Hand-over after the visit to the greenhouse equipment maker

They build specialist machines for growers and sell through dealers, who also service them. They want a driverless transport cart. It carries harvest crates and seedling trays along the heating pipes between crop rows, and changes rows on the concrete headland. Today people push trolleys, and labour is short. Expect 100 a year.

**Site**
- Pipes 51 mm in diameter at 550 mm centres, up to 90 °C. Nothing on their supports rises above the pipes' undersides. At the headland the pipe ends taper down to the floor.
- Crops leave 900 mm of free width. Hanging gutters leave 1,050 mm above the pipe tops.
- The headland is 2.5 m wide and falls up to 2%. A guide strip and 13.56 MHz tags are already laid.
- Humid air up to 40 °C, with water dripping from above.

**Load**
- 100 kg in all: up to two crates of 480 x 340 x 260 mm, 40 kg each at most, and two trays of 540 x 410 mm.
- One person loads and unloads from the end, without lifting over a side. Nothing may roll off on the way.

**Performance**
- At least 0.9 m/s on the pipes and 0.55 m/s on the headland.
- 7.5 hours on one charge at a mean draw of 150 W. The dealers' chargers are 48 V.
- Empty mass 160 kg at most, for the dealers' tail lifts.

**People**
- It works among staff, so EN ISO 3691-4 applies. It must stop for a person, and also on touch.
- Staff will step up at the tail to reach the trays. Whatever they can stand on there must take 800 N.
- One person must be able to push a dead cart out of a row.

**Money and service**
- Build cost about €9,000. Dealers want wearing parts that they can buy anywhere, and work that needs only hand tools.

# The design

**What the site asks of the drives**

I size for the limits: 160 kg empty plus 100 kg, so 260 kg or 2,550 N. With rolling resistance 0.03, a 2% slope and 0.3 m/s² of acceleration, the pull is 77 + 51 + 78 = 206 N.

**1. Separate running gear for pipes and floor, with no lift between them**

- Four flanged rollers run on the pipes. Two driven wheels and four castors run on the floor.
- One set of four fixed wheels for both would be simpler, but on the headland it scrubs. With wheels 450 mm ahead of and behind the middle and friction 0.5, a turn on the spot needs 0.5 x 2,550 x 0.45 = 570 N m. Two driven wheels 700 mm apart give 2 x 44 / 0.1 x 0.35 = 308 N m at peak.
- A powered lift for one set would add an actuator and its control. The tapered pipe ends do that work: the roller treads hang 30.5 mm above the floor, so pipes 51 mm high raise the cart by 20.5 mm.
- The floor wheels droop 10 mm when unloaded and still pass 10.5 mm above the supports.
- The cart mounts tail first, with its driven rail axle leading.

**2. Pipe drive: one driven axle**

- The rollers have a 130 mm tread and flanges inside the pipes, with about 4.4 mm of play on each side.
- Need: 206 N x 0.065 m = 13.4 N m. A 400 W, 3,000 rpm servo motor with a 20:1 gearbox gives 22 N m rated, and 150 rpm makes 1.02 m/s.
- An equal-ratio 08B chain carries this. Its pull is 22 / 0.0305 = 720 N.
- The driven axle bears about half the weight, so it needs friction of 206 / 1,275 = 0.16. A second driven axle isn't worth its cost.
- If the cart rocks onto two diagonal rollers, each takes 1,275 N at 59 mm from its bearing. The 25 mm axle then sees 1,275 x 59 / 1,534 = 49 MPa.
- The driven hubs carry nitrile rubber for grip on hot pipes. The idle rollers need no grip and are plain nylon.

**3. Floor drive: two sprung wheels that also steer**

- Need: 206 / 2 x 0.1 = 10.3 N m a wheel. A 200 W motor with a 50:1 right-angle gearbox gives 25 N m rated, and 60 rpm makes 0.63 m/s.
- Rigidly mounted between castors, the wheels would lose grip in a hollow. Each sits on an arm with ±10 mm of travel.
- The spring is 10.4 N/mm, squeezed by 33 mm, so 343 N. Through the arm's 225:150 lever that is 515 N on the wheel. At friction 0.5 both wheels push 515 N, against the 206 N needed.
- Stiffer springs would unload the castors: at 125 kg empty they keep less than 1,226 - 1,030 = 196 N between them, since the arms' own weight rests on the wheels too.
- The wheel shaft has its own two 6005 bearings. With the cart level, the outer one takes 515 x 88 / 49 = 925 N, and the gearbox carries only torque.

**4. Frame and cover for 100 a year**

- The frame is 40 x 40 x 2 steel tube, with 60 x 20 x 1.5 under the deck, sawn and welded in a jig. The cover is 2 mm aluminium, laser-cut, folded and welded.
- A moulded laminate cover would need a mould and trimmed openings. At this volume and cost aim, folded sheet wins, and it keeps mass down.

**5. Rack: crates below, trays above**

- The gutters allow two loaded levels. Plants on the upper one reach about 880 mm above the pipe tops; a third level for crates wouldn't fit.
- Gravity rollers stand at 100 mm pitch. A crate lies on at least four, so 40 kg puts 10 kg on each, against their 20 kg.
- Trays pass between the posts with 5 mm on each side.
- Everything rolls in from the tail against a rod. A stainless bar through keyholes shuts it in. Its hanging handle keeps a cross pin from passing the keyhole.
- The rack stands on the deck hatch and must come off to open it. That is the price of a low, wide load bed. Isolator, breaker and charge socket therefore sit on the tail.

**6. Stopping for people**

- Two ultrasonic safety heads at each end see 0.9 m, and their fields reach about 0.73 m past a fender. A taken field must brake the cart to a standstill. The control as modelled only slows it to 0.15 m/s, which would still run it into a person, so that has to change. From 1.02 m/s, braking at 1 m/s² takes 1.02² / 2 = 0.52 m. Allowing 0.1 s for reaction adds 0.10 m, so it stops in 0.62 m. Turns are the exception: from tip to tip the fields span 1.63 + 2 x 0.73 = 3.09 m, more than the headland's width, so a turn must go on at 0.15 m/s with a field taken. What then protects a person beside the cart is still to be settled.
- They leave an unseen wedge between them. The safety relay therefore holds 0.15 m/s after each start, turn or taken field, until 1 m has been run clear.
- A crash bar at each end has 25 mm of travel. At 0.15 m/s it uses about 3 to switch, 8 in delay and 7 in braking.
- All three motors have spring-applied brakes. A key releases them from a small separate battery.

**7. A tail that gets stepped on**

- The rear crash bar is a natural step. With a foot 350 mm from the middle, a guide's 16 mm screw would bend at 800 x 500 / 300 x 102 / 402 = 338 MPa, beyond the yield of plain 304 stainless steel. So two 4 mm steel horns carry acetal pads 0.2 mm under the beam. The guides' play lets the beam tip down by about 1.0 mm, so the pads take the load first.
- 800 N at 350 mm from the middle puts 800 x 500 / 393 = 1,020 N on the pad at 243 mm. The horn's root sees 1,020 x 80 / (4 x 32.7² / 6) = 114 MPa, about half of S235's yield.

**8. Power and cables**

- 48 V x 30 Ah = 1,440 Wh. The shift needs 150 x 7.5 = 1,125 Wh, or 78%.
- Drives, relay and computer share a gasketed box on rubber mounts, with a filtered fan. Leads enter with their plugs on, between notched foam halves.
- Power cables run along the left deck rail, signals along the right. Floor motor leads rise through grommets in the belly tray. The cover's leads have service loops.

**Making**

- Frame, rack feet and posts: sawn steel tube, welded, powder-coated.
- Frame brackets, chain case and belly tray: laser-cut steel, folded where needed.
- Cover, electrics box and rack channels: laser-cut 5052 aluminium, folded where needed.
- Axles, shafts, hubs and housings: turned.
- Tyres: moulded onto their hubs.
- Camera hood and tag reader bracket: printed in nylon powder.
- Bought: motors, gearboxes, UCP205 bearings, chain, wheels, castors, rack rollers, sensors, controls and battery.

**Assembly and service**

1. Weld, tap and coat the frame; add castors and belly tray.
2. Bolt up both rail axles, then the rail motor, chain and guard.
3. Hang the spring rods, then pin in the floor drives.
4. Fit tail panel, crash bars, sensors and camera.
5. Fit the filled electrics box and the battery, lay the leads, close the box.
6. Plug in the cover, lower it and screw it down.
7. Lay the hatch, then build the rack tier by tier.

For service, six M8 screws free the rack and hatch. Slots in the motor bracket tension the chain.

**Check against the brief**

- Pipes and supports: met, with 10.5 mm under the drooped wheels. The laden climb up the tapered ends is to be tested, since their slope isn't given.
- Width 900 mm: met, about 812 mm over the front fender's corners and 850 mm when castors swing outward.
- Height 1,050 mm above the pipes: met, about 880 mm with plants.
- Headland 2.5 m: the cart fits, sweeping a circle of about 1.8 m. Leaving a row with fields that stop it is to be tested: once its tail has room to turn, they reach 0.9 + 0.85 + 0.73 = 2.48 m from the pipe ends.
- 100 kg, with two crates and two trays: met at the estimated 125 kg empty, with 10 kg on a roller rated for 20 and about 650 N on each of two diagonal castors rated for 75 kg. At the full 160 kg empty, or with the driven wheels 10 mm down in a hollow, those castors would be over their rating.
- End loading, load held: met on the headland. Missed in a row: a bar is drawn out 504 mm sideways, into the crop, with only 210 mm free beside the rack. The bars must lift out of latched hooks instead, whose room beside the trays is to be worked out.
- Speeds: met, 1.02 and 0.63 m/s, once the first metre has been run clear at 0.15 m/s.
- 7.5 hours at 150 W from 48 V: met by calculation, using 78% of the battery. We must ask whether the dealers' chargers suit lithium iron phosphate cells and the keyed charge socket with its pilot contact.
- Empty mass 160 kg: to be tested; estimated at 125 kg.
- 800 N at the tail: missed on the headland, where the step alone adds about 900 N to one castor rated for 75 kg. All four must be rated for 250 kg, since at 160 kg empty one can see 2,550 / 2 + 900 = 2,175 N; their height and swing have to fit the legs, the 900 mm and the gap to the pipes. The horn holds, at 114 MPa with the foot on the beam. A foot on the fender lands outboard of the pads and is to be tested. The cover's deck behind the rack, 95 mm deep, can be stood on too. Outboard of the deck rails its 2 mm sheet isn't shown to take 800 N: work it out, or put a rail beneath. The front bar has no such pads and isn't a step.
- Stopping for a person: missed as modelled, since a taken field only slows the cart. With braking to a standstill it is met by calculation on a straight run, in 0.62 m of the fields' 0.73 m; in the wedge between them only the crash bar finds a person. Missed in turns, which go on at 0.15 m/s with a field taken. On touch: met by calculation at the ends, at 0.15 m/s. Missed at the sides, which swing toward a person in a turn and have no crash bar.
- EN ISO 3691-4: to be tested, above all the wedge between the fields, and turns with a field taken.
- Guide strip and tags: the camera and the 13.56 MHz reader are there; reading tags from 58 mm above the floor is to be tested.
- Heat and dripping water: to be tested.
- Pushing a dead cart: to be tested, since the gearboxes must be driven backward.
- Standard wearing parts, hand tools: met for bearings, chain, wheels and castors. The driven rollers with their moulded tyres, the nylon idle rollers and the crash bars' acetal blocks and pads are the maker's own spares. That misses the wish for parts sold anywhere: would the dealers stock them?
- €9,000: not costed; the parts list has to be priced before release. Sawn tube, folded sheet, the single driven rail axle and the passive change between pipes and floor serve it.

**Before anyone steps up or stands beside it**

The model that follows doesn't yet have the stronger castors, protection for a person beside a turning cart, braking to a standstill for a taken field, or the hooked bars. The first three hold up its release; the bars hold up loading in a row.

design.py (build123d, millimetres) builds the pieces and their assembly, and ends with product, the parts list, where each made piece names the folder of its shop programs. Its other words: bodies: what moves as one, the first standing still; joins: how the copies of a body hold; joints: a tree, each at 0 in the pose drawn; stops: copies that meet at the end of a range; couples: gears, screws, belts and cables; rolls: how it runs on the floor; springs: their two ends; cables: drawn only; order: each copy with the way it comes from, and how far; show: about six seconds of the product at work; along: threaded on before the wire is fixed; carries: the load of its use; yearly: how many are made in a year; spec: the ratings, loads, sizes and flows of such a product; drives: what moves each axis; tools: tool points with their payload. Part 1 of 6:

FILE: design.py
"""Greenhouse pipe-rail transport robot with a stacked roller rack. It stands on the headland floor, panel end toward -y."""

from functools import cache
from math import asin, cos, degrees, pi, radians, sin, sqrt, tan

from build123d import *


# Greenhouse pipe rail: 51 mm pipes at 550 centres. The robot follows its strip tail first and so mounts the pipes, driven axle first.
# Their ends taper to the headland and lift it by 20.5; in the row the drooped floor wheels pass 10.5 above the pipes' supports.
GAUGE, PIPE_D = 550, 51
RAIL_PLAY = 9  # between flanges and pipes where they touch, both sides together
CLEAR = {3: 3.4, 4: 4.5, 5: 5.5, 6: 6.6, 8: 9, 10: 11}  # ISO 273 clearance holes
PITCH = {3: 0.5, 4: 0.7, 5: 0.8, 6: 1, 8: 1.25, 10: 1.5, 12: 1.75}
RIVET_NUT = {5: (7, 10, 1, 13, 5.5), 6: (9, 13, 1.5, 15.5, 6.5)}  # hole, head, its height, length, thread
CLINCH = {4: (5.4, 7.9), 5: (6.4, 8.7)}  # self-clinching nuts: hole, body
STANDOFF_HOLE = {3: 4.2, 4: 7.1}  # self-clinching standoffs
CLINCH_HOLE = CLINCH[4][0]
SLIP = 0.02  # off a shaft that slides into its hub
LEAD_IN = 0.5
SIDES = (-1, 1)

# Cover
BODY_W, DECK_Z, SKIN = 800, 310, 2
CREASE_Y, TAIL_Y = -620, 680
NOSE_L, NOSE_R, NOSE_SLOPE = 200, 1565, 25
NOSE_SKIRT_Z = 155
SIDE_SKIRT_Z = 112
SEAM = 1
HATCH_W, HATCH_L, HATCH_Y = 480, 1260, 20
FINGER_D, FINGER_Y = 25, 500  # to lift the hatch by, under the rack
SHIM_W, SHIM_T, COVER_SLOT = 25, 2, 10  # the side walls clear the frame by a shim, and their screws pass through slots
SONAR_X, SONAR_Z, SONAR_HOLE = 335, 189, 23
SONAR_D, SONAR_L, SONAR_NUT = 18, 45, (24, 4)  # M18 head; its nuts across flats and high
# Each head leans from its wall toward the middle, and that lean is rolled upward: all four look 25 inward and 10 up.
NOSE_AIM, TAIL_AIM = (40, 16), (27, 23)  # lean and roll; the bowed skirt takes back 14 of the lean
SONAR_SHIFT, SONAR_SUNK, SONAR_SEAT = 3, 1, 20  # its axis off the hole's middle; from there back to its face and to its bracket
SONAR_BRACKET_W, SONAR_FOOT, SONAR_FOOT_OUT = 28, 16, 32  # the foot's middle lies so far outboard of the nose's hole
NOSE_Y = CREASE_Y - NOSE_L
NOSE_CENTRE_Y = NOSE_Y + NOSE_R

# Controls: x, and distance down the slope from the crease
CONTROL_HOLE, CONTROL_NOTCH = 22.3, (12.95, 3.2)  # IEC 60947-5-1 panel hole, and its notch
INNER_X, OUTER_X, ROWS = 135, 184, (38, 78, 118)
METER_W, METER_H = 38, 20
DISPLAY_W, DISPLAY_H, DISPLAY_S = 177, 117, 78
DISPLAY_BACK_W, DISPLAY_BACK_H, DISPLAY_DEEP, VESA = 160, 100, 26, 75  # VESA 75
DISPLAY_PLUG = (62, -58)
DISPLAY_SCREW_X, DISPLAY_SCREW_S = 96, (25, 93)
NOSE_SCREW_X, NOSE_SCREW_S = 222, (25, 112)

# Tail fittings: x and z, seen from behind
TAIL_STOP, TAIL_AERIAL, TAIL_CHARGE, TAIL_ISOLATOR = (-130, 240), (-45, 250), (45, 240), (130, 240)
AERIAL_D, CHARGE_D = 12, 30
TAIL_BREAKER, BREAKER_D = (190, 251), 12
TAIL_SCREW_X = 150
GRILLE_AT, GRILLE_SLOT_W, GRILLE_H, GRILLE_PITCH, GRILLE_SLOTS = (310, 260), 6, 50, 15, 9  # slots at each side let the warm air out from under the deck

# Frame
TUBE, WALL = 40, 2
FRAME_Z, SIDE_X, FRAME_FRONT = 147, 215, -740
CAP_T, VENT = 6, 5
CRUSH_WALL, WELD_PLAY, WELD_CHAMFER = 2.5, 0.25, 1.5  # sleeves where a screw clamps across a tube
PLUG_PRESS = 0.06  # a tube plug's ribs as they lie bent over in the tube
TIE_YS, TIE_PILOT = (-60, 150, 360), 3.7  # cable ties on the deck rails
CASTOR_X, CASTOR_Y, CASTOR_H, CASTOR_D, CASTOR_TRAIL = 366, 550, 100, 75, 22
CASTOR_BOLTS, CASTOR_PLATE = (51.5, 61.5), (68, 84, 8)
BAY_Y = 150  # cross members beside the battery
DECK_RAIL_W, DECK_RAIL_H, DECK_RAIL_WALL, DECK_RAIL_FRONT = 60, 20, 1.5, -615
CONSOLE_T, CONSOLE_L, CONSOLE_FLANGE, CONSOLE_DEEP, CONSOLE_FOOT = 6, 120, 30, 125, 30
RACK_BUSH_D, RACK_BUSH_EDGE = 16, 1  # tapped bushes right through the deck rails
# The rail sensors trail the driven axle, so they come over the pipes only once these have lifted the robot: 14.5 of gap in the row, 11.6 while it climbs.
FEELER_Y, FEELER_Z, FEELER_W, FEELER_T, FEELER_D = 310, 80, 44, 4, 30  # rail sensor and its bracket
FRAME_MID, FRAME_TOP = FRAME_Z + TUBE / 2, FRAME_Z + TUBE
FRAME_IN, FRAME_OUT = SIDE_X - TUBE / 2, SIDE_X + TUBE / 2
FRAME_REAR = TAIL_Y - SKIN - CAP_T
CROSS_YS = (-CASTOR_Y, -BAY_Y, BAY_Y, FRAME_REAR - TUBE / 2)
OUTRIGGER_YS = (-CASTOR_Y, -BAY_Y, CASTOR_Y)
POST_YS = (-CASTOR_Y, 0, CASTOR_Y)
OUTRIGGER_L = BODY_W / 2 - SKIN - SHIM_T - CAP_T - FRAME_OUT
DECK_RAIL_Z = DECK_Z - SKIN - DECK_RAIL_H / 2
DECK_RAIL_REAR = TAIL_Y - SKIN - RIVET_NUT[5][2]
POST_L = DECK_RAIL_Z - DECK_RAIL_H / 2 - FRAME_TOP
LEG_L = FRAME_Z - CASTOR_H - CASTOR_PLATE[2]

# Rail axles
AXLE_Y, AXLE_D = 450, 25
END_TAP, END_WASHER_D, END_WASHER_T = 22, 34, 6  # M10 in the shaft ends
PILLOW_H, PILLOW_BOLTS, PILLOW_FOOT, PILLOW_SHORT = 36.5, 105, 15, 14.3  # UCP205
PAD_L, PAD_T, PILLOW_WASHER_T = 140, 15, 4
TREAD_D, TREAD_W, FLANGE_D, FLANGE_T = 130, 56, 165, 11
FLANGE_REACH, FLANGE_LEAD = 12, 8  # a flange is flat so far beyond the tread, then leans back as a lead-in
TYRE_BORE, LIP_D, LIP_T, HUB_BORE_L, HUB_POCKET = 114, 122, 4, 53, 96
SPACER_D, SPACER_BORE, SPACER_L = 32, 25.1, 8
KEYS = {14: (5, 5, 3, 2.3), 20: (6, 6, 3.5, 2.8), 25: (8, 7, 4, 3.3)}  # DIN 6885: width, height, depth in shaft and hub
ROLLER_KEY_L, SPROCKET_KEY_L, DRIVE_KEY_L, STUB_KEY_L, ROLLER_KEY_X = 40, 28, 25, 40, 264
TYRE_W = TREAD_W - LIP_T
AXLE_Z = FRAME_Z - PAD_T - PILLOW_H
ROLLER_X = round((GAUGE - RAIL_PLAY) / 2 - sqrt(FLANGE_REACH * (PIPE_D - FLANGE_REACH))) - FLANGE_T
PILLOW_X = ROLLER_X - SPACER_L - PILLOW_SHORT
AXLE_L = 2 * (ROLLER_X + HUB_BORE_L)  # the end washers clamp on the axle itself

# Rail drive: ISO 606 08B chain
CHAIN_PITCH, CHAIN_LINKS, TEETH, CHAIN_X, CHAIN_RISE = 12.7, 40, 15, 142, 8
SPROCKET_T, SPROCKET_L, SPROCKET_HUB = 7.2, 28, 45
RAIL_RATIO, RAIL_GEAR_X, RAIL_GEAR_L, RAIL_GEAR_PILOT, RAIL_GEAR_PCD, RAIL_SHAFT_D = 20, 110, 95, 50, 70, 20
MOTOR_PILOT, BOLT_CIRCLE, MOTOR_SHAFT_D, MOTOR_FLANGE, MOTOR_KEY_Z = 50, 70, 14, 8, 16.5  # 60 mm servo flange
RAIL_STATOR_L, FLOOR_STATOR_L, BRAKE_L, ENCODER_L, SOCKET_TOP = 100, 70, 35, 25, 42
PLUGS = {"power": (17, 22, 50), "signal": (12, 15, 42)}  # M17 and M12 plugs: thread, body, length
PLUG_THREAD = 8
BRACKET_T, BRACKET_R, BRACKET_W, BRACKET_DROP, BRACKET_SLOT, BRACKET_FOOT = 6, 8, 120, 48, 19, 90
MOTOR_PAD_X, MOTOR_PAD_L, MOTOR_PAD_T = 147, 130, 10
MOTOR_BOLTS = [(x, y) for x in (160, 184) for y in (-38, 38)]  # inboard of side member and deck rail
GUARD_T, GUARD_IN, GUARD_OUT, GUARD_Z, GUARD_TOP, GUARD_FLANGE = 1.5, 107, 159.5, 55, 157.5, 28
GUARD_END, GUARD_JOINT, GUARD_EAR, GUARD_SLOT, GUARD_RISER = 48, 66, (72, 138), 31, 195
GUARD_SCREWS, GUARD_LID_SCREWS = [(176, -18), (176, 18)], [(174, 84), (174, 126)]
CHAIN_C = (CHAIN_LINKS - TEETH) / 2 * CHAIN_PITCH
MOTOR_Y, MOTOR_Z = AXLE_Y - CHAIN_C * cos(radians(CHAIN_RISE)), AXLE_Z + CHAIN_C * sin(radians(CHAIN_RISE))
SPROCKET_KEY_X = CHAIN_X + SPROCKET_T / 2 - SPROCKET_L / 2

# Floor drives and their suspension
WHEEL_D, WHEEL_W, WHEEL_X, WHEEL_TRAVEL = 200, 50, 350, 10
FLOOR_RATIO, FLOOR_GEAR_X, FLOOR_GEAR_L = 50, 188, 96
ARM_X, ARM_T, ARM_HUB_R, ARM_EYE_R, ARM_TAIL, ARM_TAIL_H = 240, 10, 42, 24, 108, 32
PIN_D, PIN_PLAY, PIN_HEAD, PIN_HEAD_T, PIN_TIP = 16, 0.05, 22, 3, 3
CLIP_GROOVE, CLIP_T = 12, 1.3  # DIN 6799 size 12
SLEEVE_D, SLEEVE_BORE, SLEEVE_L, PIVOT_X = 28, 18, 70, 274
CLEVIS_GAP = 75
PIVOT_SHIM_D, PIVOT_SHIM_T = 22, 1.2  # DIN 988: two between the lugs and two under the head, moved or left out to suit a clevis 2.4 off its width
BEARING_D, BEARING_W, BEARING_SEAT = 47, 12, 25.01  # 6005 on a k5 seat
CIRCLIP_GROOVE, CIRCLIP_SLOT, CIRCLIP_T = 49.5, 1.85, 1.75  # DIN 472 size 47
HOUSING_L, HOUSING_D, HOUSING_FLANGE, HOUSING_FLANGE_T, HOUSING_SPIGOT, HOUSING_THROAT = 78, 58, 82, 8, 5, 42
SHAFT_X, SHAFT_BARREL, INNER_BEARING_X, STUB_KEY_X = 196, 30, 256, 220
SPRING_X, SPRING_Y, SPRING_D, SPRING_WIRE, SPRING_L, SPRING_FREE, ACTIVE_COILS = 280, 75, 44, 4.5, 62, 95, 6.5
SPRING_PAD, SPRING_PAD_T, SPRING_POCKET, SPRING_PAD_HOLE, SPRING_CAP_T = 60, 10, 3, 14, 4
SPRING_BEAM_L, SPRING_ROD_L, DROOP_PAD_T = 110, 185, 8
WHEEL_Z = WHEEL_D / 2
ARM_SWING = degrees(asin(WHEEL_TRAVEL / BAY_Y))
SPRING_TRAVEL = WHEEL_TRAVEL * (BAY_Y + SPRING_Y) / BAY_Y
HOUSING_X = ARM_X + ARM_T - HOUSING_SPIGOT
OUTER_BEARING_X = WHEEL_X - WHEEL_W / 2 - SPACER_L - BEARING_W
CIRCLIP_X = OUTER_BEARING_X + BEARING_W + 0.1
SHAFT_END = WHEEL_X + WHEEL_W / 2 - 1
PIN_HEAD_X = PIVOT_X + CLEVIS_GAP / 2 + BRACKET_T + 2 * PIVOT_SHIM_T
PIN_GRIP = CLEVIS_GAP + 2 * BRACKET_T + 2 * PIVOT_SHIM_T + 0.3

# Crash bars
FENDER_W, FENDER_H, FENDER_DEEP = 804, 50, 30
BEAM_H, BEAM_D, BEAM_L, BEAM_STRAIGHT, BUMP_TRAVEL = 40, 20, 774, 15, 25
GUIDE_X, GUIDE_H, GUIDE_L, GUIDE_BOLTS = 150, 15, 70, (44, 50)
GUIDE_D, GUIDE_THREAD, GUIDE_THREAD_L, GUIDE_HEAD_D, GUIDE_HEAD = 16, 12, 18, 24, 10  # ISO 7379
BLOCK_W, BLOCK_H, BLOCK_REBATE, BLOCK_CORNER = 60, 30, 3, 6
GUIDE_THROAT, THROAT_L, GUIDE_MOUTH, GUIDE_SLOT_H = 19, 10, 30, 16.5  # a block's slot widens outward, so that a bar hit at one end swings
BOSS_D, BOSS_L, BOSS_TAP = 25, 42, 21
BUMP_SPRING_D, BUMP_SPRING_WIRE, BUMP_SPRING_L, BUMP_SPRING_FREE, BUMP_ACTIVE_COILS = 22, 1.6, 50, 74, 8
END_T, END_FRONT, END_DROP = 4, -63, 32
FRONT_GUIDE_Y, REAR_GUIDE_Y = -674, 603
HORN_T, HORN_Y, HORN_ROOT, HORN_TIP, HORN_TOP, HORN_DEEP = 4, 606, 60, 744, 104, (20, 36)  # two horns take a foot's weight on the rear bar; depth at tip and heel
REST_T, REST_L, REST_H, REST_Y, REST_SCREWS, REST_SCREW_Z, REST_PLAY = 8, 50, 24, 721, 30, 94, 0.2  # the pads that it slides over
REAR_FENDER_RISE = 8  # it passes over those pads
BUMP_SWITCH_D, BUMP_SWITCH_Y = 8, 37  # it loses the guide screw's head after 3 of travel
LENS_WINDOW, HOOD_SCREW_X, HOOD_D, HOOD_L, PRINT_T = 50, 48, 76, 58, 4
CAMERA_W, CAMERA_H, CAMERA_Z, CAMERA_SCREW_X, CAMERA_FOOT_Y = 50, 34, 170, 15, 45
READER_W, READER_H, READER_Z, READER_SCREW_X = 80, 20, 58, 18
HUB_X, HUB_Y, HUB_SCREWS, HUB_H = 80, 22, 60, 16  # sensor junctions
RESERVE_W, RESERVE_L, RESERVE_H, RESERVE_SOCKET_Y = 60, 48, 36, -8  # release battery
BUMP_Z = FRAME_Z - END_T - GUIDE_H
BOSS_Y = -GUIDE_L / 2 - BUMP_SPRING_L
END_STOP = GUIDE_L / 2 + GUIDE_HEAD + BUMP_TRAVEL
BUMP_SWING = BUMP_TRAVEL * (BEAM_L / 2 + GUIDE_X) / (2 * GUIDE_X)  # of a bar's end, when that end alone is hit
BEAM_SWEEP = degrees(asin((BEAM_L / 2 - BEAM_STRAIGHT) / NOSE_R))  # each way from the middle
BOSS_MITRE = degrees(asin(GUIDE_X / (NOSE_R - BEAM_D)))
FRONT_BOSS_L = FRONT_GUIDE_Y + BOSS_Y - NOSE_CENTRE_Y + sqrt((NOSE_R - BEAM_D) ** 2 - GUIDE_X**2) - 0.04

# Belly tray, battery and electrics box
TRAY_T, TRAY_W, TRAY_FLANGE, TRAY_FLOOR, TRAY_SCREW_X = 1.5, 260, 25, 132, 143
BATTERY_W, BATTERY_H, STRAP_W, STRAP_T, STRAP_FOOT = 254, 165, 30, 2, 38
CUSHION_L, CUSHION_GAP, CUSHION_Y = 25, 4, 108  # foam under the strap, squeezed by a third
BOX_W, BOX_L, BOX_H, BOX_Y, BOX_FLANGE = 330, 310, 127, -370, 22
RIM_T, GASKET_W, GASKET_T, LID_STANDOFF_L = 4, 10, 3, 6  # the standoffs stop the lid with its gasket squeezed by a third
GROMMET_AT, GROMMET_HOLE, GROMMET_BORE = (78, -190), 25, 19  # for the floor motors' leads
BOX_LIFT, MOUNT_GRID = 20, (220, 276)
LID_SCREWS = [spot for k in SIDES for s in (-120, 0, 120) for spot in ((k * (BOX_W / 2 + 14), s), (s, k * (BOX_L / 2 + 14)))]
ENTRY_Z, ENTRY_H, REAR_ENTRY, FRONT_ENTRY = 242, 24, (0, 300), (65, 136)  # middle and width of the cut-outs
SEAL_T, SEAL_LAP, SEAL_H, SEAL_PRESS = 6, 12, 30, 0.5  # each foam half reaches so far past the middle
CLAMP_L, CLAMP_W, CLAMP_T, CLAMP_SCREWS = 160, 16, 4, 100  # they stop on standoffs, with the foam squeezed by a third
FRONT_CLAMPS, REAR_CLAMPS = (FRONT_ENTRY[0],), (-81, 81)
# The fan draws about 28 m3/h through both filters, so the box's 46 W warm its air by 5 K.
FAN_W, FAN_T, FAN_SCREWS, AIR_D, AIR_YS, AIR_Z = 80, 25, 71.5, 76, (-475, -290), 232  # inlet at the left, outlet at the right
FILTER_W, FILTER_BASE_T, FILTER_MAT_T, FILTER_LID_T = 84, 3, 5, 2
BOARD_W, BOARD_L, BOARD_T, BOARD_AT, BOARD_HOLES, STANDOFF_L = 130, 90, 1.6, (15, -447), (122, 82), 10
FOOT_T = 3  # of the units in the box
# Units in the box: places, size (x, y, z), and a foot screw from the middle
UNITS = {
    "Servo drive": ([(-20, -310), (25, -310), (70, -310)], (36, 110, 52), (0, 62)),
    "Fuse holder": ([(-118, -268)], (58, 24, 30), (36, 0)),
    "Contactor": ([(-103, -320)], (54, 44, 50), (35, 0)),
    "Distribution block": ([(-103, -385)], (76, 36, 30), (45, 0)),
    "Converter": ([(-110, -455)], (72, 70, 30), (43, 0)),
    "Computer": ([(125, -428)], (50, 110, 56), (0, 62)),
    "Safety relay": ([(126, -298)], (64, 88, 56), (0, 51)),
    "Precharge resistor": ([(-103, -355)], (30, 16, 15), (22, 0)),
    "Sense fuse": ([(-103, -412)], (30, 12, 25), (22, 0)),
}
TERMINAL_H = 6
TERMINALS = {
    "Servo drive": {"motor": (-9, 35), "encoder": (9, 35), "supply": (0, 0), "bus in": (-9, -40), "bus out": (9, -40), "pulses": (9, -20)},
    "Fuse holder": {"in": (20, 0), "out": (-20, 0)},
    "Contactor": {"in": (-15, 0), "tap": (-22, -14), "out": (15, 0), "coil": (15, 14), "mirror": (0, 14), "before": (-9, -16), "behind": (9, -16)},
    "Distribution block": {"plus": (15, 8), "minus": (31, -8), "tap": (15, -10), 0: (-1, 0), 1: (-15, 0), 2: (-30, 0)},
    "Converter": {"plus": (-15, 25), "sense": (-30, 25), "minus": (22, 25), "24 V": (28, 8), "12 V": (28, -15)},
    "Computer": {"display": (-18, -42), "camera": (10, 40), "supply": (15, -10), "serial": (-15, -19), "aerial": (-15, 40)},
    "Safety relay": {"loops": (-4, -32), "coil": (22, 13), "mirror": (22, 30), 0: (-24, 12), 1: (-24, -14), 2: (-24, -32)},
    "Precharge resistor": {"before": (-9, 0), "behind": (9, 0)},
    "Sense fuse": {"in": (-9, 0), "out": (9, 0)},
}
BOARD_PLUGS = {"supply": (-57, 0), "pack": (-57, 20), "bus": (-42, 36), "serial": (57, 0), "rear": (34, 36), "front": (-3, -36), "cover": (34, -36), "relay": (-6, 36), "fan": (-42, -36)}
BOX_Z = TRAY_FLOOR + BOX_LIFT
BOX_FLOOR = BOX_Z + SKIN
BOX_FRONT, BOX_REAR = BOX_Y - BOX_L / 2, BOX_Y + BOX_L / 2
BOARD_Z, LID_Z = BOX_Z + STANDOFF_L, BOX_Z + BOX_H + LID_STANDOFF_L
TRAY_TOP = FRAME_Z - RIVET_NUT[5][2]
STRAP_Z, STRAP_TOP = FRAME_TOP + RIVET_NUT[6][2], TRAY_FLOOR + BATTERY_H + CUSHION_GAP
UNIT_SCREWS = [(x + k * dx, y + k * dy) for spots, _, (dx, dy) in UNITS.values() for x, y in spots for k in SIDES]

# Rack
RACK_W, RACK_L, TIER_H, TIER_FLANGE = 480, 1170, 140, 30
FOOT_W, FOOT_H = 30, 40
RACK_POST, RACK_POST_WALL, RACK_POST_Y, RACK_POST_IN = 20, 1.5, 385, 20
POST_PLAY, WELD_ROOM = 2, 6  # between a post and the channels' notches, and round its weld
RACK_BOLT_YS, PANEL_HOLE = (-500, 0, 500), 7
# Each tier is screwed to the one below at one set of places and to the one above at the other, so that a straight key reaches every screw.
TIER_SCREW_YS, KEY_HOLE = ((-530, -200, 200, 530), (-470, -170, 170, 470)), 14
RACK_ROLLER_D, RACK_ROLLER_L, RACK_ROLLER_PITCH, RACK_ROLLERS = 25, 432, 100, 12
LOW_ROLLER_Z, TOP_ROLLER_Z = 70, 56
ROD_D, ROD_Y, ROD_TAP = 12, 560, 14
STOP_ROD_Y, STOP_ROD_RISE = 573, 18
LOAD_BAR_Z, LOAD_BAR_TIP, LOAD_BAR_R, LOAD_BAR_HANDLE = 120, 12, 24, 70
BAR_PIN_D, BAR_PIN_L, KEYHOLE_PLAY, CRATE_PLAY = 4, 24, 1, 2
WINDOW_H, END_WINDOW = 70, (470, 120)
MID_WINDOWS = [(-250, 200), (0, 200), (250, 200)]
CRATE_W, CRATE_L, CRATE_H, CRATE_RIB = 340, 480, 260, 7
SEED_TRAY_W, SEED_TRAY_L, SEED_TRAY_H, SEED_TRAY_R, SEEDLING_H = 410, 540, 16, 15, 74
RACK_X = (RACK_W - FOOT_W) / 2
RACK_SPAN = RACK_W - 2 * SKIN
TIER_ZS = [DECK_Z + FOOT_H + k * TIER_H for k in range(4)]
RACK_POST_L = 4 * TIER_H - 5
ROLLER_YS = [(k - (RACK_ROLLERS - 1) / 2) * RACK_ROLLER_PITCH for k in range(RACK_ROLLERS)]
ROLLER_ZS = (TIER_ZS[0] + LOW_ROLLER_Z, TIER_ZS[3] + TOP_ROLLER_Z)
CRATE_Y = ROD_D / 2 - ROD_Y + CRATE_PLAY + CRATE_L / 2 - CRATE_RIB  # against the lower tie rod
LOAD_BAR_YS = [CRATE_Y + (k + 0.5) * CRATE_L - CRATE_RIB + (k + 1) * CRATE_PLAY + ROD_D / 2 for k in (0, 1)]  # behind one crate, behind two
SEED_TRAY_YS = [ROD_D / 2 - STOP_ROD_Y + (k + 1) * CRATE_PLAY + (k + 0.5) * SEED_TRAY_L for k in (0, 1)]  # against the stop rod
TOP_BAR_YS = [y + SEED_TRAY_L / 2 + CRATE_PLAY + ROD_D / 2 for y in SEED_TRAY_YS]  # behind one tray, behind two
BAR_PIN_X = (RACK_SPAN - BAR_PIN_D - KEYHOLE_PLAY) / 2

UP, DOWN = (Align.CENTER, Align.CENTER, Align.MIN), (Align.CENTER, Align.CENTER, Align.MAX)
CUT = Mode.SUBTRACT


# ---------------------------------------------------------------- Sketches that many pieces share


def tube_section(plane, w, h, wall):
    with BuildSketch(plane) as section:
        RectangleRounded(w, h, 2 * wall)
        RectangleRounded(w - 2 * wall, h - 2 * wall, wall, mode=CUT)
    return section.sketch


def folded_section(plane, line, t, r):
    """Sheet of thickness t to the left of a line with corners, bent at the inside radius r."""
    points = [Vector(p) for p in line]
    lefts = [(b - a).normalized().rotate(Axis.Z, 90) for a, b in zip(points, points[1:])]
    shifts = [lefts[0], *((a + b) / (1 + a.dot(b)) for a, b in zip(lefts, lefts[1:])), lefts[-1]]
    others = [p + shift * t for p, shift in zip(points, shifts)]
    with BuildSketch(plane) as section:
        Polygon(*points, *others[::-1], align=None)
        for k in range(1, len(points) - 1):
            inside, outside = (others[k], points[k]) if lefts[k - 1].cross(lefts[k]).Z > 0 else (points[k], others[k])
            fillet(section.vertices().sort_by_distance(inside)[0], r)
            fillet(section.vertices().sort_by_distance(outside)[0], r + t)
    return section.sketch


def half_section(*points):
    """Half of a round piece about z, from (diameter, z) corners."""
    with BuildSketch(Plane.XZ) as section:
        Polygon(*[(d / 2, z) for d, z in points], align=None)
    return section.sketch


def bolt_circle():
    return PolarLocations(BOLT_CIRCLE / 2, 4, start_angle=45)


def keyway(shaft, z, length):
    """The floor of a DIN 6885 A keyway on the +x side of a shaft along z."""
    width, _, depth, _ = KEYS[shaft]
    with BuildSketch(Plane.YZ.offset(shaft / 2 - depth)) as floor:
        with Locations((0, z)):
            SlotOverall(length, width, rotation=90)
    return floor.sketch


def hub_keyway(shaft, z=0):
    width, _, _, depth = KEYS[shaft]
    with BuildSketch(Plane.XY.offset(z)) as way:
        Rectangle(shaft / 2 + depth, width, align=(Align.MIN, Align.CENTER))
    return way.sketch


def nose_y(x, radius=NOSE_R):
    return NOSE_CENTRE_Y - sqrt(radius**2 - x**2)


def slope_z(y):
    return DECK_Z - (CREASE_Y - y) * tan(radians(NOSE_SLOPE))


def skirt_top(x):
    """The nose skirt ends just under the panel's lower edge."""
    return slope_z(nose_y(x)) - SKIN * cos(radians(NOSE_SLOPE)) - 0.15


# ---------------------------------------------------------------- Frame, MIG welded


@cache
def make_side_member():
    with BuildPart() as member:
        extrude(tube_section(Plane.XY, TUBE, TUBE, WALL), FRAME_REAR - FRAME_FRONT)
    return member.part


@cache
def make_cross_member():
    with BuildPart() as member:
        extrude(tube_section(Plane.YZ, TUBE, TUBE, WALL), FRAME_IN, both=True)
        with Locations((0, 0, TUBE / 2)):  # rivet nut for the battery strap
            Cylinder(RIVET_NUT[6][0] / 2, WALL, align=DOWN, mode=CUT)
        with Locations(*[(k * TRAY_SCREW_X, 0, -TUBE / 2) for k in SIDES]):  # rivet nuts for the belly tray
            Cylinder(RIVET_NUT[5][0] / 2, WALL, align=UP, mode=CUT)
    return member.part


def vented_tube(length):
    with BuildPart() as stub:
        extrude(tube_section(Plane.XY, TUBE, TUBE, WALL), length)
        with Locations(Location((0, -TUBE / 2, length / 2), (90, 0, 0))):
            Cylinder(VENT / 2, WALL, align=DOWN, mode=CUT)
    return stub.part


@cache
def make_outrigger():
    return vented_tube(OUTRIGGER_L)


@cache
def make_deck_post():
    return vented_tube(POST_L)


@cache
def make_castor_leg():
    return vented_tube(LEG_L)


@cache
def make_spring_beam():
    with BuildPart() as beam:
        extrude(tube_section(Plane.YZ, TUBE, TUBE, WALL), SPRING_BEAM_L)
        with Locations((SPRING_X - FRAME_IN, 0)):
            Hole((CLEAR[10] + WELD_PLAY) / 2 + CRUSH_WALL)
    return beam.part


def crush_sleeve(screw, length):
    with BuildPart() as sleeve:
        Cylinder(CLEAR[screw] / 2 + CRUSH_WALL, length, align=UP)
        chamfer(sleeve.edges().filter_by(GeomType.CIRCLE), WELD_CHAMFER)
        Hole(CLEAR[screw] / 2)
    return sleeve.part


@cache
def make_beam_sleeve():
    return crush_sleeve(10, TUBE)


@cache
def make_end_cap():
    with BuildPart() as cap:
        with BuildSketch():
            RectangleRounded(TUBE - WALL, TUBE - WALL, 1.5 * WALL)
        extrude(amount=CAP_T)
        Hole(6 / 2)  # M6
    return cap.part


@cache
def make_deck_rail():
    with BuildPart() as rail:
        extrude(tube_section(Plane.XZ.offset(-DECK_RAIL_REAR), DECK_RAIL_W, DECK_RAIL_H, DECK_RAIL_WALL), DECK_RAIL_REAR - DECK_RAIL_FRONT)
        with Locations(*[(0, y) for y in RACK_BOLT_YS]):
            Hole((RACK_BUSH_D + WELD_PLAY) / 2)
        with Locations(*[Location((0, y, 0), (0, 90, 0)) for y in TIE_YS]):  # through both walls, so that it serves left and right
            Hole(TIE_PILOT / 2)
    return rail.part


@cache
def make_rack_bush():
    """Welded into both walls of a deck rail and dressed flush: a rack screw clamps channel, sleeve and hatch onto it."""
    with BuildPart() as bush:
        Cylinder(RACK_BUSH_D / 2, DECK_RAIL_H, align=DOWN)
        chamfer(bush.edges().filter_by(GeomType.CIRCLE), RACK_BUSH_EDGE)
        Hole(8 / 2)  # M8
    return bush.part


@cache
def make_deck_cross_rail():
    with BuildPart() as rail:
        extrude(tube_section(Plane.YZ, DECK_RAIL_W, DECK_RAIL_H, DECK_RAIL_WALL), RACK_X - DECK_RAIL_W / 2, both=True)
        with Locations(*[Location((k * TAIL_SCREW_X, DECK_RAIL_W / 2, 0), (-90, 0, 0)) for k in SIDES]):
            Cylinder(RIVET_NUT[5][0] / 2, DECK_RAIL_WALL, align=DOWN, mode=CUT)
    return rail.part


@cache
def make_bearing_pad():
    with BuildPart() as pad:
        Box(TUBE, PAD_L, PAD_T, align=DOWN)
        with GridLocations(0, PILLOW_BOLTS, 1, 2):
            Hole(10 / 2)  # M10
    return pad.part


@cache
def make_castor_plate():
    with BuildPart() as plate:
        with BuildSketch():
            RectangleRounded(*CASTOR_PLATE[:2], 6)
        extrude(amount=CASTOR_PLATE[2])
        with GridLocations(*CASTOR_BOLTS, 2, 2):
            Hole(8 / 2)  # M8
    return plate.part


GUIDE_SCREWS = [(k * GUIDE_X + i * GUIDE_BOLTS[0] / 2, j * GUIDE_BOLTS[1] / 2) for k in SIDES for i in SIDES for j in SIDES]
END_TAPS = {
    4: [(k * x, y) for x, y in ((HOOD_SCREW_X, 0), (CAMERA_SCREW_X, CAMERA_FOOT_Y), *[(HUB_X, HUB_Y + j * HUB_SCREWS / 2) for j in SIDES]) for k in SIDES],
    5: GUIDE_SCREWS,
    BUMP_SWITCH_D: [(k * GUIDE_X, BUMP_SWITCH_Y) for k in SIDES],
}


@cache
def make_end_plate():
    """Carries a crash bar's guides; its flange is the bar's inward stop."""
    with BuildPart() as plate:
        extrude(folded_section(Plane.YZ, [(END_STOP + END_T, -END_DROP), (END_STOP + END_T, 0), (END_FRONT, 0)], END_T, END_T), FRAME_OUT - 2 * WALL, both=True)
        Hole(LENS_WINDOW / 2)
        for size, spots in END_TAPS.items():
            with Locations(*spots):
                Hole(size / 2)
    return plate.part


@cache
def make_pivot_clevis():
    half, top = CLEVIS_GAP / 2 + BRACKET_T, FRAME_Z - WHEEL_Z
    with BuildPart() as clevis:
        extrude(folded_section(Plane.XZ, [(half, -TUBE / 2), (half, top), (-half, top), (-half, -TUBE / 2)], BRACKET_T, BRACKET_R), TUBE / 2, both=True)
        fillet(clevis.edges().filter_by(Axis.X).group_by(Axis.Z)[0], 10)
        with Locations(Plane.YZ):
            Hole(PIN_D / 2)
    return clevis.part


CONSOLE_S = sum(NOSE_SCREW_S) / 2
CONSOLE_TAPS = [(NOSE_SCREW_X - FRAME_OUT, CONSOLE_S - s) for s in NOSE_SCREW_S]


@cache
def make_console_bracket():
    with BuildPart() as bracket:
        extrude(folded_section(Plane.XZ, [(CONSOLE_T, -CONSOLE_DEEP), (CONSOLE_T, 0), (CONSOLE_T - CONSOLE_FLANGE, 0)], CONSOLE_T, CONSOLE_T), CONSOLE_L / 2, both=True)
        with BuildSketch(Plane.YZ):  # the web narrows toward the side member
            Polygon((CONSOLE_FOOT / 2, -CONSOLE_DEEP), (CONSOLE_L / 2, -CONSOLE_DEEP), (CONSOLE_L / 2, -CONSOLE_FLANGE), align=None)
            mirror(about=Plane.YZ)
        extrude(amount=CONSOLE_T, mode=CUT)
        with Locations(*CONSOLE_TAPS):
            Hole(6 / 2)  # M6
    return bracket.part


@cache
def make_sensor_bracket():
    reach = GAUGE / 2 - FRAME_OUT
    with BuildPart() as bracket:
        extrude(folded_section(Plane.XZ, [(0, FRAME_TOP - 2 * WALL - 4 - FEELER_Z), (0, 0), (reach + FEELER_W / 2, 0)], FEELER_T, FEELER_T), FEELER_W / 2, both=True)
        fillet(bracket.edges().filter_by(Axis.Z).group_by(Axis.X)[-1], 6)
        with Locations((reach, 0)):
            Hole((FEELER_D + 0.5) / 2)
    return bracket.part


REST_SPOTS = [(REST_Y + k * REST_SCREWS / 2, REST_SCREW_Z) for k in SIDES]


@cache
def make_tail_horn():
    """Welded to a side member's flank, it reaches under the tail panel and the rear crash bar. x runs along the robot and y is the height."""
    back, top, (tip, heel) = HORN_Y + HORN_ROOT, FRAME_TOP - 4 * WALL, HORN_DEEP
    with BuildPart() as horn:
        with BuildSketch() as outline:
            Polygon((HORN_Y, top), (HORN_Y, HORN_TOP + BEAM_D), (back - BEAM_D, HORN_TOP - heel), (HORN_TIP, HORN_TOP - tip), (HORN_TIP, HORN_TOP), (back, HORN_TOP), (back, top), align=None)
            fillet(outline.vertices(), 6)
        extrude(amount=HORN_T / 2, both=True)
        with Locations(*REST_SPOTS):
            Hole(5 / 2)  # M5
    return horn.part


@cache
def make_motor_pad():
    with BuildPart() as pad:
        with BuildSketch():
            with Locations(((MOTOR_PAD_X + FRAME_OUT) / 2, 0)):
                RectangleRounded(FRAME_OUT - MOTOR_PAD_X, MOTOR_PAD_L, 5)
        extrude(amount=MOTOR_PAD_T)
        with Locations(*MOTOR_BOLTS):
            Hole(8 / 2)  # M8
        with Locations(*GUARD_SCREWS):
            Hole(5 / 2)  # M5
    return pad.part


# ---------------------------------------------------------------- Rail gear


def rail_axle(keyways):
    with BuildPart() as axle:
        Cylinder((AXLE_D - SLIP) / 2, AXLE_L)
        chamfer(axle.edges().filter_by(GeomType.CIRCLE), 1)
        with Locations((0, 0, AXLE_L / 2), Location((0, 0, -AXLE_L / 2), (180, 0, 0))):
            Cylinder(10 / 2, END_TAP, align=DOWN, mode=CUT)  # M10
        for z, length in keyways:
            extrude(keyway(AXLE_D, z, length), AXLE_D, mode=CUT)
    return axle.part


IDLE_KEYWAYS = [(k * ROLLER_KEY_X, ROLLER_KEY_L) for k in SIDES]
DRIVE_KEYWAYS = [IDLE_KEYWAYS[0], (-SPROCKET_KEY_X, SPROCKET_KEY_L), IDLE_KEYWAYS[1]]


@cache
def make_idle_axle():
    return rail_axle(IDLE_KEYWAYS)


@cache
def make_drive_axle():
    return rail_axle(DRIVE_KEYWAYS)


def roller_outside(tread):
    """Flange, its lead-in onto the pipe, and the tread or the tyre's lip."""
    end = FLANGE_T + TREAD_W
    return [(FLANGE_D - 2, 0), (FLANGE_D, 1), (FLANGE_D, FLANGE_T - FLANGE_LEAD), (TREAD_D + 2 * FLANGE_REACH, FLANGE_T), (tread, FLANGE_T), (tread, end - 1), (tread - 2, end)]


def roller_inside():
    end = FLANGE_T + TREAD_W
    return [(HUB_POCKET + 2, end), (HUB_POCKET, end - 1), (HUB_POCKET, HUB_BORE_L), (AXLE_D + 2, HUB_BORE_L), (AXLE_D, HUB_BORE_L - 1), (AXLE_D, 1), (AXLE_D + 2, 0)]


@cache
def make_idle_roller():
    with BuildPart() as roller:
        revolve(half_section(*roller_outside(TREAD_D), *roller_inside()))
        extrude(hub_keyway(AXLE_D), HUB_BORE_L, mode=CUT)
    return roller.part


@cache
def make_roller_hub():
    """The tyre lies between its flange and a lip."""
    lip = FLANGE_T + TYRE_W
    with BuildPart() as hub:
        revolve(half_section(*roller_outside(LIP_D), *roller_inside()))
        revolve(half_section((TYRE_BORE, FLANGE_T), (TREAD_D, FLANGE_T), (TREAD_D, lip), (TYRE_BORE, lip)), mode=CUT)
        extrude(hub_keyway(AXLE_D), HUB_BORE_L, mode=CUT)
    return hub.part


def chamfered_sleeve(d, bore, length, edge):
    with BuildPart() as sleeve:
        Cylinder(d / 2, length, align=UP)
        Hole(bore / 2)
        chamfer(sleeve.edges().filter_by(GeomType.CIRCLE), edge)
    return sleeve.part


@cache
def make_roller_tyre():
    """Vulcanised onto the blasted and primed hub; the flange's face is z = 0."""
    with BuildPart() as tyre:
        Cylinder(TREAD_D / 2, TYRE_W, align=UP)
        fillet(tyre.edges().group_by(Axis.Z)[-1], 2)
        Hole(TYRE_BORE / 2)
    return tyre.part


@cache
def make_hub_spacer():
    return chamfered_sleeve(SPACER_D, SPACER_BORE, SPACER_L, LEAD_IN)


@cache
def make_end_washer():
    with BuildPart() as washer:
        Cylinder(END_WASHER_D / 2, END_WASHER_T, align=UP)
        Hole(10.5 / 2)
    return washer.part


@cache
def make_motor_bracket():
    """About the gearbox's axis; the slots tension the chain."""
    top = FRAME_TOP + MOTOR_PAD_T + BRACKET_T - MOTOR_Z
    with BuildPart() as bracket:
        extrude(folded_section(Plane.XZ, [(BRACKET_FOOT, top), (0, top), (0, -BRACKET_DROP)], BRACKET_T, BRACKET_R), BRACKET_W / 2, both=True)
        fillet(bracket.edges().filter_by(Axis.X).group_by(Axis.Z)[0], 20)
        fillet(bracket.edges().filter_by(Axis.Z).group_by(Axis.X)[-1], 5)
        with BuildSketch(Plane.YZ):
            Circle((RAIL_GEAR_PILOT + 0.3) / 2)
            with PolarLocations(RAIL_GEAR_PCD / 2, 4, start_angle=45):
                Circle(CLEAR[6] / 2)
        extrude(amount=BRACKET_T, mode=CUT)
        with BuildSketch(Plane.XY.offset(top)):
            with Locations(*[(x - RAIL_GEAR_X, y) for x, y in MOTOR_BOLTS]):
                SlotOverall(BRACKET_SLOT, CLEAR[8], rotation=90)
        extrude(amount=-BRACKET_T, mode=CUT)
    return bracket.part


GUARD_AXLE = AXLE_Y - MOTOR_Y
GUARD_REAR, GUARD_BEND = GUARD_AXLE + GUARD_END, 2 * GUARD_T


def guard_fold(plane, line, start, end):
    """A folded stretch of the chain's case, from start to end along the plane's normal."""
    with BuildPart() as fold:
        extrude(folded_section(plane.offset(start), line, GUARD_T, GUARD_T), end - start, dir=plane.z_dir)
    return fold.part


@cache
def make_chain_guard():
    """A pan round the chain, hung from the motor pad; the motor bracket closes its inner side. y runs from the motor's axis."""
    first, last, wall = GUARD_BEND - GUARD_END, GUARD_REAR - GUARD_BEND, GUARD_OUT - GUARD_T
    low, brim = GUARD_Z + GUARD_BEND + 1, GUARD_TOP - GUARD_BEND
    with BuildPart() as guard:
        add(guard_fold(Plane.XZ, [(GUARD_IN, AXLE_Z), (GUARD_IN, GUARD_Z), (GUARD_OUT, GUARD_Z), (GUARD_OUT, brim)], -last, -first))
        for top, start, end in ((FRAME_TOP, first, GUARD_JOINT - GUARD_BEND), (GUARD_TOP, *GUARD_EAR)):  # flanges for the pad and for the lid
            add(guard_fold(Plane.XZ, [(GUARD_OUT, low), (GUARD_OUT, top - GUARD_T), (GUARD_OUT + GUARD_FLANGE, top - GUARD_T)], -end, -start))
        add(guard_fold(Plane.XY, [(RAIL_GEAR_X + BRACKET_T + 1, -GUARD_END), (GUARD_OUT, -GUARD_END), (GUARD_OUT, 0)], low, FRAME_TOP - GUARD_BEND - 1))
        add(guard_fold(Plane.XY, [(GUARD_OUT, GUARD_AXLE), (GUARD_OUT, GUARD_REAR), (GUARD_IN + GUARD_BEND, GUARD_REAR)], low, brim))
        with BuildSketch(Plane.YZ.offset(wall)):  # the axle drops into this slot
            with Locations((GUARD_AXLE, GUARD_TOP)):
                SlotCenterToCenter(2 * (GUARD_TOP - AXLE_Z), GUARD_SLOT, rotation=90)
        extrude(amount=GUARD_T, mode=CUT)
        with BuildSketch(Plane.YZ.offset(GUARD_IN)):  # the lip clears axle and gearbox
            with Locations((GUARD_AXLE, AXLE_Z)):
                Circle(GUARD_SLOT / 2)
            with Locations((-GUARD_END, MOTOR_Z)):
                SlotCenterToCenter(2 * GUARD_END + BRACKET_SLOT - CLEAR[8], 86)
        extrude(amount=GUARD_T, mode=CUT)
        for spots, top, d in ((GUARD_SCREWS, FRAME_TOP, CLEAR[5]), (GUARD_LID_SCREWS, GUARD_TOP, CLINCH_HOLE)):
            with Locations(*[(x, y, top) for x, y in spots]):
                Cylinder(d / 2, GUARD_T, align=DOWN, mode=CUT)
    return guard.part


@cache
def make_chain_lid():
    """Closes the guard from above; its tongue fills the axle's slot and its riser meets the motor bracket."""
    top, first, edge, tongue = GUARD_TOP + GUARD_T, GUARD_JOINT + GUARD_BEND, GUARD_OUT - GUARD_BEND, GUARD_SLOT / 2 - 1
    with BuildPart() as lid:
        add(guard_fold(Plane.XZ, [(edge, top), (GUARD_IN, top), (GUARD_IN, AXLE_Z + 1)], -GUARD_REAR, -first))
        add(guard_fold(Plane.XZ, [(GUARD_OUT, AXLE_Z + GUARD_SLOT / 2), (GUARD_OUT, top), (CHAIN_X, top)], -GUARD_AXLE - tongue, tongue - GUARD_AXLE))
        add(guard_fold(Plane.YZ, [(GUARD_JOINT, GUARD_RISER), (GUARD_JOINT, GUARD_TOP), (GUARD_AXLE, GUARD_TOP)], GUARD_IN + GUARD_BEND + 1, edge))
        with BuildSketch(Plane.XY.offset(GUARD_TOP)):
            with Locations((CHAIN_X, GUARD_EAR[0])):
                Rectangle(GUARD_OUT + GUARD_FLANGE - CHAIN_X, GUARD_EAR[1] - GUARD_EAR[0], align=(Align.MIN, Align.MIN))
        extrude(amount=GUARD_T)
        with BuildSketch(Plane.YZ.offset(GUARD_IN)):
            with Locations((GUARD_AXLE, AXLE_Z)):
                Circle(GUARD_SLOT / 2)
        extrude(amount=GUARD_T, mode=CUT)
        with Locations(*GUARD_LID_SCREWS):
            Hole(CLEAR[4] / 2)
    return lid.part


# ---------------------------------------------------------------- Floor drives


@cache
def make_arm_plate():
    """About the wheel's axis, with the pivot toward -x."""
    lean = (ARM_HUB_R - ARM_EYE_R) / BAY_Y
    flank = Vector(-lean, sqrt(1 - lean**2))
    eye, hub = Vector(-BAY_Y, 0) + flank * ARM_EYE_R, flank * ARM_HUB_R
    with BuildPart() as arm:
        with BuildSketch() as outline:
            Polygon((eye.X, -eye.Y), (hub.X, -hub.Y), hub, eye, align=None)
            Circle(ARM_HUB_R)
            with Locations((-BAY_Y, 0)):
                Circle(ARM_EYE_R)
            Rectangle(ARM_TAIL, ARM_TAIL_H, align=(Align.MIN, Align.CENTER))
            fillet(outline.vertices().filter_by_position(Axis.X, ARM_HUB_R / 2, ARM_TAIL), 10)
        extrude(amount=ARM_T)
        Hole(MOTOR_PILOT / 2)
        chamfer(arm.edges(Select.LAST).group_by(Axis.Z)[-1], LEAD_IN)
        with bolt_circle():
            Hole(CLEAR[5] / 2)
        with Locations((-BAY_Y, 0)):
            Hole((SLEEVE_D + 0.2) / 2)
    return arm.part


@cache
def make_pivot_sleeve():
    return chamfered_sleeve(SLEEVE_D, SLEEVE_BORE, SLEEVE_L, LEAD_IN)


@cache
def make_spring_pad():
    """The floor of the spring's pocket is z = 0."""
    with BuildPart() as pad:
        with BuildSketch(Plane.XY.offset(SPRING_POCKET)):
            RectangleRounded(SPRING_PAD, SPRING_PAD, 3)
        extrude(amount=-SPRING_PAD_T)
        Cylinder(SPRING_D / 2 + 1, SPRING_POCKET, align=UP, mode=CUT)
        Hole(SPRING_PAD_HOLE / 2)
    return pad.part


@cache
def make_spring_cap():
    with BuildPart() as cap:
        Cylinder(SPRING_D / 2 + 2, SPRING_CAP_T, align=UP)
        Hole(10.5 / 2)
    return cap.part


def coil_spring(d, wire, length):
    with BuildPart() as spring:
        Cylinder(d / 2, length, align=UP)
        Hole(d / 2 - wire)
    return spring.part


@cache
def make_wheel_spring():
    return coil_spring(SPRING_D, SPRING_WIRE, SPRING_L)


PIN_L = PIN_GRIP + CLIP_T + 0.05 + PIN_TIP


@cache
def make_pivot_pin():
    """The head bears on z = 0."""
    with BuildPart() as pin:
        Cylinder(PIN_HEAD / 2, PIN_HEAD_T, align=UP)
        Cylinder((PIN_D - PIN_PLAY) / 2, PIN_L, align=DOWN)
        chamfer(pin.edges().group_by(Axis.Z)[0], 1)
        chamfer(pin.edges().group_by(Axis.Z)[-1], LEAD_IN)
        groove = -PIN_GRIP - CLIP_T - 0.05
        revolve(half_section((CLIP_GROOVE, groove), (PIN_HEAD, groove), (PIN_HEAD, -PIN_GRIP), (CLIP_GROOVE, -PIN_GRIP)), mode=CUT)
    return pin.part


HOUSING_SHOULDER, HOUSING_GROOVE = INNER_BEARING_X - HOUSING_X, CIRCLIP_X - HOUSING_X
HOUSING_BACK = HOUSING_SPIGOT + HOUSING_FLANGE_T
HOUSING_NOSE = [(MOTOR_PILOT - 1.2, 0), (MOTOR_PILOT - SLIP, 0.6), (MOTOR_PILOT - SLIP, HOUSING_SPIGOT), (HOUSING_FLANGE - 1, HOUSING_SPIGOT), (HOUSING_FLANGE, HOUSING_SPIGOT + 0.5)]
HOUSING_BODY = [(HOUSING_FLANGE, HOUSING_BACK - 0.5), (HOUSING_FLANGE - 1, HOUSING_BACK), (HOUSING_D, HOUSING_BACK), (HOUSING_D, HOUSING_L - 1), (HOUSING_D - 2, HOUSING_L)]

HOUSING_BORE = [(BEARING_D + 2, HOUSING_L), (BEARING_D, HOUSING_L - 1), (BEARING_D, HOUSING_SHOULDER), (HOUSING_THROAT, HOUSING_SHOULDER), (HOUSING_THROAT, 0)]


@cache
def make_hub_housing():
    with BuildPart() as housing:
        revolve(half_section(*HOUSING_NOSE, *HOUSING_BODY, *HOUSING_BORE))
        with Locations((0, 0, HOUSING_GROOVE)):
            Cylinder(CIRCLIP_GROOVE / 2, CIRCLIP_SLOT, align=UP, mode=CUT)
        with bolt_circle():
            Hole(CLEAR[5] / 2)
    return housing.part


SHAFT_INBOARD = [
    (MOTOR_SHAFT_D - 2, SHAFT_X), (MOTOR_SHAFT_D - SLIP, SHAFT_X + 1), (MOTOR_SHAFT_D - SLIP, INNER_BEARING_X - 4),
    (AXLE_D - 2, INNER_BEARING_X - 4), (BEARING_SEAT, INNER_BEARING_X - 3), (BEARING_SEAT, INNER_BEARING_X + BEARING_W), (SHAFT_BARREL, INNER_BEARING_X + BEARING_W),
]
SHAFT_OUTBOARD = [
    (SHAFT_BARREL, OUTER_BEARING_X), (BEARING_SEAT, OUTER_BEARING_X), (BEARING_SEAT, OUTER_BEARING_X + BEARING_W),
    (AXLE_D - SLIP, OUTER_BEARING_X + BEARING_W + 1), (AXLE_D - SLIP, SHAFT_END - 1), (AXLE_D - 2, SHAFT_END),
]
SHAFT_KEYWAYS = [(MOTOR_SHAFT_D, STUB_KEY_X, STUB_KEY_L), (AXLE_D, WHEEL_X, ROLLER_KEY_L)]


@cache
def make_wheel_shaft():
    """z runs from the robot's middle."""
    with BuildPart() as shaft:
        revolve(half_section((0, SHAFT_X), *SHAFT_INBOARD, *SHAFT_OUTBOARD, (0, SHAFT_END)))
        with Locations((0, 0, SHAFT_END)):
            Cylinder(10 / 2, END_TAP, align=DOWN, mode=CUT)  # M10
        for d, z, length in SHAFT_KEYWAYS:
            extrude(keyway(d, z, length), d, mode=CUT)
    return shaft.part


# ---------------------------------------------------------------- Crash bars


def bow(plane, outer, inner, width):
    """A strip of the nose's curve, square at its ends, with the nose's tip at the origin."""
    half = degrees(asin(width / 2 / NOSE_R))
    with BuildSketch(plane) as strip:
        with BuildLine():
            a = CenterArc((0, NOSE_R), outer, -90 - half, 2 * half)
            b = CenterArc((0, NOSE_R), inner, -90 - half, 2 * half)
            Line(a @ 0, b @ 0)
            Line(a @ 1, b @ 1)
        make_face()
    return strip.sketch


def beam_end(side, beyond=BEAM_STRAIGHT):
    """Across the front beam, so far past one end of its bow and facing out; x is upright."""
    out = Vector(side, 0, 0).rotate(Axis.Z, side * BEAM_SWEEP)
    middle = Vector(0, NOSE_R) + Vector(0, BEAM_D / 2 - NOSE_R).rotate(Axis.Z, side * BEAM_SWEEP)
    return Plane(middle + out * beyond, x_dir=(0, 0, 1), z_dir=out)


@cache
def make_front_beam():
    """Box tube rolled to the nose's curve; the rolls leave its ends straight."""
    with BuildPart() as beam:
        revolve(tube_section(beam_end(-1, 0), BEAM_H, BEAM_D, WALL), Axis((0, NOSE_R, 0), (0, 0, 1)), 2 * BEAM_SWEEP)
        for k in SIDES:
            extrude(tube_section(beam_end(k, 0), BEAM_H, BEAM_D, WALL), BEAM_STRAIGHT)
    return beam.part


@cache
def make_rear_beam():
    with BuildPart() as beam:
        extrude(tube_section(Plane.YZ.shift_origin((0, BEAM_D / 2, 0)), BEAM_D, BEAM_H, WALL), BEAM_L / 2, both=True)
    return beam.part


def guide_boss(length, mitre):
    with BuildPart() as boss:
        Cylinder(BOSS_D / 2, 2 * length, align=DOWN)
        split(bisect_by=Plane.XY.offset(-length).rotated((0, -mitre, 0)))
        Cylinder(GUIDE_THREAD / 2, BOSS_TAP, align=DOWN, mode=CUT)
    return boss.part


@cache
def make_front_boss():
    return guide_boss(FRONT_BOSS_L, BOSS_MITRE)


@cache
def make_rear_boss():
    return guide_boss(BOSS_L, 0)


@cache
def make_bar_spring():
    return coil_spring(BUMP_SPRING_D, BUMP_SPRING_WIRE, BUMP_SPRING_L)


@cache
def make_guide_block():
    """Hangs under z = 0. The guide screw runs dry along y in its slot; the head rests on the throat and the spring on the mouth."""
    with BuildPart() as block:
        Box(BLOCK_W, GUIDE_L, BLOCK_H, align=DOWN)
        for width, length in ((GUIDE_THROAT, GUIDE_L), (GUIDE_MOUTH, GUIDE_L - THROAT_L)):
            with BuildSketch(Plane.XZ.offset(GUIDE_L / 2)):
                with Locations((0, -GUIDE_H)):
                    RectangleRounded(width, GUIDE_SLOT_H, BLOCK_CORNER)
            extrude(amount=-length, mode=CUT)
        with Locations((0, GUIDE_L / 2)):  # room for the switch
            Box(BLOCK_W, 2 * BLOCK_REBATE, 2 * BLOCK_REBATE, mode=CUT)
        with GridLocations(*GUIDE_BOLTS, 2, 2):
            Hole(CLEAR[5] / 2)
    return block.part


@cache
def make_bar_rest():
    """Screwed to a horn, just under the rear beam: trodden on, the beam lands here before its guides have used up their play."""
    with BuildPart() as rest:
        with BuildSketch():
            with Locations((REST_Y, BUMP_Z - BEAM_H / 2 - REST_PLAY - REST_H / 2)):
                RectangleRounded(REST_L, REST_H, 2)
        extrude(amount=REST_T / 2, both=True)
        with Locations(*REST_SPOTS):
            Hole(CLEAR[5] / 2)
    return rest.part
